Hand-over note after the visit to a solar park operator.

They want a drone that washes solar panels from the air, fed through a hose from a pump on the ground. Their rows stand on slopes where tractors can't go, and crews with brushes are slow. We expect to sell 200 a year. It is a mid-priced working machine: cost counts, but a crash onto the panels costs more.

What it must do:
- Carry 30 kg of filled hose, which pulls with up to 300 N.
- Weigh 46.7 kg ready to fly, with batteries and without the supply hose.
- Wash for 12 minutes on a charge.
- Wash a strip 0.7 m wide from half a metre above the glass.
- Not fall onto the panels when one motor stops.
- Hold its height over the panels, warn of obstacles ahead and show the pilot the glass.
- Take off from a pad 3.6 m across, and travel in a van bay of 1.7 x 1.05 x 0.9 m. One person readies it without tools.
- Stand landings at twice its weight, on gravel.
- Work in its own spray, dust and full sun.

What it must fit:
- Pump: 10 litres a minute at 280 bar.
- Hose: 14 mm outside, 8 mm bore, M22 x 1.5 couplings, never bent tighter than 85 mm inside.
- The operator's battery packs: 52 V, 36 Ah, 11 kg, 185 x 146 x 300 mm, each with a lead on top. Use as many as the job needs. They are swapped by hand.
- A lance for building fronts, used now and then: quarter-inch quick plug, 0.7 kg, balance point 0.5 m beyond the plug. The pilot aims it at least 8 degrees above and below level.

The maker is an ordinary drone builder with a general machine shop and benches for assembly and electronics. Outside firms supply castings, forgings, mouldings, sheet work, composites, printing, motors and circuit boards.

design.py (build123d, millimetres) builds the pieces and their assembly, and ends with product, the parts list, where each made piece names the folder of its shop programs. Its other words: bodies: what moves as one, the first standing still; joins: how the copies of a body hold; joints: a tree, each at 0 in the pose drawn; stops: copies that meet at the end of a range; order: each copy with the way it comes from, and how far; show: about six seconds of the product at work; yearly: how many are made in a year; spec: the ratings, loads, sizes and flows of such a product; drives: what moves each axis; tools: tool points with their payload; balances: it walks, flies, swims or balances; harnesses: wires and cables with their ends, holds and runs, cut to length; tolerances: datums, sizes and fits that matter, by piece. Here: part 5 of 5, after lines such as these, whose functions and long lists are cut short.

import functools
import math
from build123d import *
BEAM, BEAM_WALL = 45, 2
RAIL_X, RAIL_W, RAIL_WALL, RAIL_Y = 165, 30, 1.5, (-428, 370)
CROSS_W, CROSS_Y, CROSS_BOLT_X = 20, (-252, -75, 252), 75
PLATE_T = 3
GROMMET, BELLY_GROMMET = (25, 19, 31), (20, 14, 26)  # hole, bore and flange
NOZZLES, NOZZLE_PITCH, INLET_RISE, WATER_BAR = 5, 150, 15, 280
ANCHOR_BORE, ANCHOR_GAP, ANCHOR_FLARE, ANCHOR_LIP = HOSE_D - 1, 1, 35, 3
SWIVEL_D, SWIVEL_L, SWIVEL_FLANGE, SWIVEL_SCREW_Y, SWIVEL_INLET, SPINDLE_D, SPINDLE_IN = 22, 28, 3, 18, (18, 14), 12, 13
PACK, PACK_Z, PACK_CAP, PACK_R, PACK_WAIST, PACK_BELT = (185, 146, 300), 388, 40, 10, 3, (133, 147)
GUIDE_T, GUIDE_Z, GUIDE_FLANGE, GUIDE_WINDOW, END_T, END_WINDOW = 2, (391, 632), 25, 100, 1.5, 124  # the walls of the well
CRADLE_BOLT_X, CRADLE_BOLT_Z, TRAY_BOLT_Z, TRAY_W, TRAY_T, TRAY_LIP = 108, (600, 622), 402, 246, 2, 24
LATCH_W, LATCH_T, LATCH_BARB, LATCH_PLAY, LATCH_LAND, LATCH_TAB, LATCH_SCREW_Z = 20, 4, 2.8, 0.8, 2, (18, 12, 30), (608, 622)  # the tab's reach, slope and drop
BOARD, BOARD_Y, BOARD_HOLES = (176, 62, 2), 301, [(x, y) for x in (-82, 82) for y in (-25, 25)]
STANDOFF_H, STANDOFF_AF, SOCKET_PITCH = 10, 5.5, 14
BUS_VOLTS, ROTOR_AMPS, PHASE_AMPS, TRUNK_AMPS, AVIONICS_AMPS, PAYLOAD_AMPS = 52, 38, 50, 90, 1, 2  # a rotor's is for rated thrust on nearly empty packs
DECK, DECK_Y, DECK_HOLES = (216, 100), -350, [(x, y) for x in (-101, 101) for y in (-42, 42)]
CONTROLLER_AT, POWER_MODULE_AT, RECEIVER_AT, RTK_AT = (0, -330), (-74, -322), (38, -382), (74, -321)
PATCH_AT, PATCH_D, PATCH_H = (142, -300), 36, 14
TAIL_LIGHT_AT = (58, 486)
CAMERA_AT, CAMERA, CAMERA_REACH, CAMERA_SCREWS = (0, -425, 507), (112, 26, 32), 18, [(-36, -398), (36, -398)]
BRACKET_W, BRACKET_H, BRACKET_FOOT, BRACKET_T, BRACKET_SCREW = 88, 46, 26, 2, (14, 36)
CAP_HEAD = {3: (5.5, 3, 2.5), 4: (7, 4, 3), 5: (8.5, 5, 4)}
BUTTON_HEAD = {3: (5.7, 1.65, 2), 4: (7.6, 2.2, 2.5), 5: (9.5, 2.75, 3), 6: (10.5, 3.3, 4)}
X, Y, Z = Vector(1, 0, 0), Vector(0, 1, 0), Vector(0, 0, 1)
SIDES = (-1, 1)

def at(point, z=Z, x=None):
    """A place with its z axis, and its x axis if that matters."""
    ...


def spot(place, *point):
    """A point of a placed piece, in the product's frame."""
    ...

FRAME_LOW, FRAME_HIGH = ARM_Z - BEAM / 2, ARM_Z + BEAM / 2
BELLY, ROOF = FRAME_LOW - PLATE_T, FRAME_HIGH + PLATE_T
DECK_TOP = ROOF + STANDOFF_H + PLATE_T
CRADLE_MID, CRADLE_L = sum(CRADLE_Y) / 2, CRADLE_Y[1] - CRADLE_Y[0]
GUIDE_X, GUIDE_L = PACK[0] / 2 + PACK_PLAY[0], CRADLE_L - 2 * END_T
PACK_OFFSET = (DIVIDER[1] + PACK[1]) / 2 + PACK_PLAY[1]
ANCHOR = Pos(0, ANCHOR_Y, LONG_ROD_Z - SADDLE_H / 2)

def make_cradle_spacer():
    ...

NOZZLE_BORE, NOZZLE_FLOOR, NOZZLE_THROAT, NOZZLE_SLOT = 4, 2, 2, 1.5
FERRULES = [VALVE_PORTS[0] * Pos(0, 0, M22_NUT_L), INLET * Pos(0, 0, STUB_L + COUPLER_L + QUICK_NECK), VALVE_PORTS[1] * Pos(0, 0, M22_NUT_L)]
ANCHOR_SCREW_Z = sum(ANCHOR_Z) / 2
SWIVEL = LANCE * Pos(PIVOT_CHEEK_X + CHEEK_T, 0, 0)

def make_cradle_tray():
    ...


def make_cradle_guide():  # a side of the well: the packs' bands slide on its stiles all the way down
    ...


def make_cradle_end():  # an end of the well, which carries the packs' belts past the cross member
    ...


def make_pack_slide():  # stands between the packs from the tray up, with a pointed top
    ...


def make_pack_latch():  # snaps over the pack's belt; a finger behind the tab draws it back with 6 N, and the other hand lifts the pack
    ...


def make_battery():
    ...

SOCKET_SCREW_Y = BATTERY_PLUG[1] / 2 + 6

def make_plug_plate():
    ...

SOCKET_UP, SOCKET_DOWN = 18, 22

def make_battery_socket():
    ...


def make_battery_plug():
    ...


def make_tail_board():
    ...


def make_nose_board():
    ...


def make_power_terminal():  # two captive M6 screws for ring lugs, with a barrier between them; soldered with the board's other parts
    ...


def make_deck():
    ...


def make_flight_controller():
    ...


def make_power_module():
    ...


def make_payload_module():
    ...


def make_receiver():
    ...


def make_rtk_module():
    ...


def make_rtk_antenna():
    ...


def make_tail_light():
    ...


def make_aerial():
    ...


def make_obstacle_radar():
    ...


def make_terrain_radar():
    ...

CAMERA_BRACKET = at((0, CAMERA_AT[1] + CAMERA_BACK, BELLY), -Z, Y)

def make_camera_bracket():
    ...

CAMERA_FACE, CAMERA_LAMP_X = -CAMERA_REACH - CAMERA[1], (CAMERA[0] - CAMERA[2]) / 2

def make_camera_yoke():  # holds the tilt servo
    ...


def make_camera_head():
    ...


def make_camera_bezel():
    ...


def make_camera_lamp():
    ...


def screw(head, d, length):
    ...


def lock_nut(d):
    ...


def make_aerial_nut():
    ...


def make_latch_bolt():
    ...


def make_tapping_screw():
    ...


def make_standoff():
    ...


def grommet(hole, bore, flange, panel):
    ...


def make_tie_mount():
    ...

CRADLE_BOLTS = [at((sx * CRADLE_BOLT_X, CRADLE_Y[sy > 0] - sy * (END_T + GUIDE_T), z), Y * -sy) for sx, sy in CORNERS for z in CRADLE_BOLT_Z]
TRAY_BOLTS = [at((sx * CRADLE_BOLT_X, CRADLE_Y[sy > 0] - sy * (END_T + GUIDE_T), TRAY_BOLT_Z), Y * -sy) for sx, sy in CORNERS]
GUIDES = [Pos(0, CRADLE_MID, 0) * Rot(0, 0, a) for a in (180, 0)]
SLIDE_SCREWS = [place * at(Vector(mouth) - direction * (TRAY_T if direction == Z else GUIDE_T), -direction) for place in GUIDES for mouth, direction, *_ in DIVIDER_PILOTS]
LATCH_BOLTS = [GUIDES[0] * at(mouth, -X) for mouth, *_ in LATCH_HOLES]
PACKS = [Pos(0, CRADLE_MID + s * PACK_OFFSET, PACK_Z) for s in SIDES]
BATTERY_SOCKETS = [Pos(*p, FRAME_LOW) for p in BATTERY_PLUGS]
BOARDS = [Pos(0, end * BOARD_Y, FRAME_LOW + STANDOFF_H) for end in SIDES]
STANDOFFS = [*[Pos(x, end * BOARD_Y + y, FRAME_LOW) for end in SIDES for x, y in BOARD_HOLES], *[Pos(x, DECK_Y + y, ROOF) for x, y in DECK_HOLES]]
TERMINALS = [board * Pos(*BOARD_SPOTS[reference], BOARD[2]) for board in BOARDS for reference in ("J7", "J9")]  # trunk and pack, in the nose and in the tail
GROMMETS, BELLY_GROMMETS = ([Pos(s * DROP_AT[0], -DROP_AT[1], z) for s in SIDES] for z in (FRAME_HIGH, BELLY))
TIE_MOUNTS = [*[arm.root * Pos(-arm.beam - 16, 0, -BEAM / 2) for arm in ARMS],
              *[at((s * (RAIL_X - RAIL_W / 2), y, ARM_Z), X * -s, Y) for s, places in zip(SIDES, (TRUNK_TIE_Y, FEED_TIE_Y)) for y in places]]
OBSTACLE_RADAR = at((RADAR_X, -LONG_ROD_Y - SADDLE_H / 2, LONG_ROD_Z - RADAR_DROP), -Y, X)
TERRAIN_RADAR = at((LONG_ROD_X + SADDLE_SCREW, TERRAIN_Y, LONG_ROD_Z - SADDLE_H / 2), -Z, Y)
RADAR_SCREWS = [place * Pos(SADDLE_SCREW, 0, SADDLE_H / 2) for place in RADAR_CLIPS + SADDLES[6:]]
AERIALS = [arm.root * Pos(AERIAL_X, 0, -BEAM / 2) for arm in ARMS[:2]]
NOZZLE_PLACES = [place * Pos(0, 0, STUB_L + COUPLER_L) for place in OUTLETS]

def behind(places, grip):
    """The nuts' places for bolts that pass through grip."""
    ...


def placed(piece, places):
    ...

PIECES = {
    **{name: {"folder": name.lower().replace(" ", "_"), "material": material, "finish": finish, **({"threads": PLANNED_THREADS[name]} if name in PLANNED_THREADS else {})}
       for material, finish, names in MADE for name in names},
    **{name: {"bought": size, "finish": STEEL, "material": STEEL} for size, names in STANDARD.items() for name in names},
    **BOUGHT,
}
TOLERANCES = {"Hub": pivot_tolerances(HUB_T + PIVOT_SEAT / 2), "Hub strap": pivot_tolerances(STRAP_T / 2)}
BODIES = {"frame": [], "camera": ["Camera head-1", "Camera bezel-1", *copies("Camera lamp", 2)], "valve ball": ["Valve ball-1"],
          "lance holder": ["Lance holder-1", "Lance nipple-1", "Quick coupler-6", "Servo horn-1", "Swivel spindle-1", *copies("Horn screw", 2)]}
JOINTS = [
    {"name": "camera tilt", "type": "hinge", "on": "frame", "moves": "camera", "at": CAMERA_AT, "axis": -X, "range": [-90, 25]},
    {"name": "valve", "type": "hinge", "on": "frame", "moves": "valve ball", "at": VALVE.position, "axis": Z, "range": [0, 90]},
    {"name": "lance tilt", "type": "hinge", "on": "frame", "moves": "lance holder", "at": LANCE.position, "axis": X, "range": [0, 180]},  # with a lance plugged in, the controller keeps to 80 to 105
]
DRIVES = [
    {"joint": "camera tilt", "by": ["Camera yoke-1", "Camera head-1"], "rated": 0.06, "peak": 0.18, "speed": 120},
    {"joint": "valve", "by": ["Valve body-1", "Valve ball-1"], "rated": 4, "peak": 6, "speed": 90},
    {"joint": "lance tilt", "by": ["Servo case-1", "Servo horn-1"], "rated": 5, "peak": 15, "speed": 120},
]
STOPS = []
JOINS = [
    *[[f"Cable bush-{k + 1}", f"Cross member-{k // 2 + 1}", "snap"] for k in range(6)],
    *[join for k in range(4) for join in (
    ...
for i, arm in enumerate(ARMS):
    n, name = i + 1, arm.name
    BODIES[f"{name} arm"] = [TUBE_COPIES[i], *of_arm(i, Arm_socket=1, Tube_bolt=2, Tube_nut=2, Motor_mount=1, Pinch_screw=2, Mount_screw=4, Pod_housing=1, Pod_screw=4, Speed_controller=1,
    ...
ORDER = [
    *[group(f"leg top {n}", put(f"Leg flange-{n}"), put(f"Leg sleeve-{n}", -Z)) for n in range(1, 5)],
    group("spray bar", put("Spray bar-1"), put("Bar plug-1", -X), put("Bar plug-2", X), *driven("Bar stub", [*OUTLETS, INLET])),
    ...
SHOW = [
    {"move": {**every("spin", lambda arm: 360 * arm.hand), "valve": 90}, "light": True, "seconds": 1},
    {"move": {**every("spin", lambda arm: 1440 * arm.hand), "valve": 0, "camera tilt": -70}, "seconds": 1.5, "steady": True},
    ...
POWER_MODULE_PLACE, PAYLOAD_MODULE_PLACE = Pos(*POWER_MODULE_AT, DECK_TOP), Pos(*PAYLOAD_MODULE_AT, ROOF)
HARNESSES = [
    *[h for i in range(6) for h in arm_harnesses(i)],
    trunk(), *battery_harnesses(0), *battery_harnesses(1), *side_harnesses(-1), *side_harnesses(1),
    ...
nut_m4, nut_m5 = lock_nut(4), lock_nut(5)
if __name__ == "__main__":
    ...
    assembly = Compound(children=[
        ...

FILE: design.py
        *placed(screw(BUTTON_HEAD, 4, 8), [SWIVEL * at((SWIVEL_FLANGE, s * SWIVEL_SCREW_Y, 0), X) for s in SIDES]),  # Swivel screw

        Pos(0, CRADLE_MID, PACK_Z - TRAY_T) * make_cradle_tray(),  # Cradle tray-1
        *placed(make_cradle_guide(), GUIDES),  # Cradle guide
        *placed(make_cradle_end(), [Pos(0, CRADLE_MID + s * GUIDE_L / 2, 0) * Rot(0, 0, 90 * s) for s in SIDES]),  # Cradle end
        *placed(make_pack_latch(), [GUIDES[0] * Pos(0, -s * PACK_OFFSET, 0) for s in SIDES]),  # Pack latch
        *placed(make_latch_bolt(), LATCH_BOLTS),  # Latch bolt
        *placed(lock_nut(3), behind(LATCH_BOLTS, GUIDE_T + LATCH_T)),  # Latch nut
        *placed(make_pack_slide(), GUIDES),  # Pack slide
        *placed(make_tapping_screw(), SLIDE_SCREWS),  # Slide screw
        *placed(make_cradle_spacer(), behind(CRADLE_BOLTS, GUIDE_T + END_T + RAIL_WALL)),  # Cradle spacer
        *placed(screw(CAP_HEAD, 4, 30), CRADLE_BOLTS),  # Cradle bolt
        *placed(nut_m4, behind(CRADLE_BOLTS, GUIDE_T + END_T + CROSS_W)),  # Cradle nut
        *placed(screw(BUTTON_HEAD, 4, 12), TRAY_BOLTS),  # Tray bolt
        *placed(nut_m4, behind(TRAY_BOLTS, GUIDE_T + END_T + TRAY_T)),  # Tray nut
        *placed(make_battery(), PACKS),  # Battery
        Pos(0, 0, BELLY) * make_plug_plate(),  # Plug plate-1
        *placed(make_battery_socket(), BATTERY_SOCKETS),  # Battery socket
        *placed(make_battery_plug(), [place * Pos(0, 0, SOCKET_UP) for place in BATTERY_SOCKETS]),  # Battery plug
        *placed(screw(CAP_HEAD, 3, 8), [place * at((0, s * SOCKET_SCREW_Y, -PLATE_T), -Z) for place in BATTERY_SOCKETS for s in SIDES]),  # Socket screw

        BOARDS[0] * make_nose_board(),  # Nose board-1
        BOARDS[1] * make_tail_board(),  # Tail board-1
        *placed(make_power_terminal(), TERMINALS),  # Power terminal
        Pos(0, DECK_Y, DECK_TOP - PLATE_T) * make_deck(),  # Deck-1
        *placed(make_standoff(), STANDOFFS),  # Standoff
        *placed(screw(CAP_HEAD, 3, 8), behind(STANDOFFS, PLATE_T)),  # Standoff screw
        *placed(screw(CAP_HEAD, 3, 6), [place * Pos(0, 0, STANDOFF_H + (BOARD[2] if k < 8 else PLATE_T)) for k, place in enumerate(STANDOFFS)]),  # Board screw
        *placed(grommet(*GROMMET, PLATE_T), GROMMETS),  # Grommet
        *placed(grommet(*BELLY_GROMMET, PLATE_T), BELLY_GROMMETS),  # Belly grommet
        *placed(make_tie_mount(), TIE_MOUNTS),  # Tie mount
        Pos(*CONTROLLER_AT, DECK_TOP) * make_flight_controller(),  # Flight controller-1
        POWER_MODULE_PLACE * make_power_module(),  # Power module-1
        PAYLOAD_MODULE_PLACE * make_payload_module(),  # Payload module-1
        Pos(*RECEIVER_AT, DECK_TOP) * make_receiver(),  # Receiver-1
        Pos(*RTK_AT, DECK_TOP) * make_rtk_module(),  # RTK module-1
        *placed(make_rtk_antenna(), [Pos(s * PATCH_AT[0], PATCH_AT[1], ROOF) for s in SIDES]),  # RTK antenna
        *placed(make_aerial(), AERIALS),  # Aerial
        *placed(make_aerial_nut(), [place * Pos(0, 0, BEAM_WALL) for place in AERIALS]),  # Aerial nut
        Pos(*TAIL_LIGHT_AT, FRAME_LOW) * make_tail_light(),  # Tail light-1
        OBSTACLE_RADAR * make_obstacle_radar(),  # Obstacle radar-1

        TERRAIN_RADAR * make_terrain_radar(),  # Terrain radar-1
        *placed(screw(CAP_HEAD, 4, 30), RADAR_SCREWS),  # Radar screw
        CAMERA_BRACKET * make_camera_bracket(),  # Camera bracket-1
        *placed(screw(BUTTON_HEAD, 4, 12), [Pos(*p, FRAME_LOW) for p in CAMERA_SCREWS]),  # Bracket bolt
        *placed(nut_m4, [at((*p, BELLY - BRACKET_T), -Z) for p in CAMERA_SCREWS]),  # Bracket nut
        Pos(*CAMERA_AT) * make_camera_yoke(),  # Camera yoke-1
        Pos(*CAMERA_AT) * make_camera_head(),  # Camera head-1
        Pos(*CAMERA_AT) * make_camera_bezel(),  # Camera bezel-1
        *placed(make_camera_lamp(), [Pos(*CAMERA_AT) * at((s * CAMERA_LAMP_X, CAMERA_FACE, 0), -Y) for s in SIDES]),  # Camera lamp
        *placed(screw(CAP_HEAD, 3, 8), [CAMERA_BRACKET * at((BRACKET_T, s * BRACKET_SCREW[0], BRACKET_SCREW[1]), X) for s in SIDES]),  # Camera screw
    ])

product = {
    "name": "Solar panel cleaning drone",
    "yearly": 200,
    "pieces": PIECES,
    "tolerances": TOLERANCES,
    "bodies": BODIES,
    "joins": JOINS,
    "joints": JOINTS,
    "stops": STOPS,
    "drives": DRIVES,
    "tools": [{"on": "Hose anchor-1", "at": spot(ANCHOR, 0, -ANCHOR_BORE / 2, ANCHOR_SCREW_Z), "payload_kg": 30}],  # the filled hose hangs here
    "balances": True,
    "harnesses": HARNESSES,
    "order": ORDER,
    "show": SHOW,
    "spec": {
        "grams": 46700,
        "volts": BUS_VOLTS,
        "loads": [{"on": "Motor base-4", "newtons": 260, "way": Z}, {"on": "Hose anchor-1", "newtons": 300, "way": -Z}, {"in": "Spray bar-1", "bar": WATER_BAR}],  # peak thrust, hose, pump
        "flows": [{"of": "water", "bar": WATER_BAR, "in": spot(FERRULES[2], 0, 0, 5), "out": spot(place, 0, 0, 0), "open": {"valve": 0}, "shut": {"valve": 90}, "bore": NOZZLE_BORE}
                  for place in NOZZLE_PLACES[::2]],
    },
}
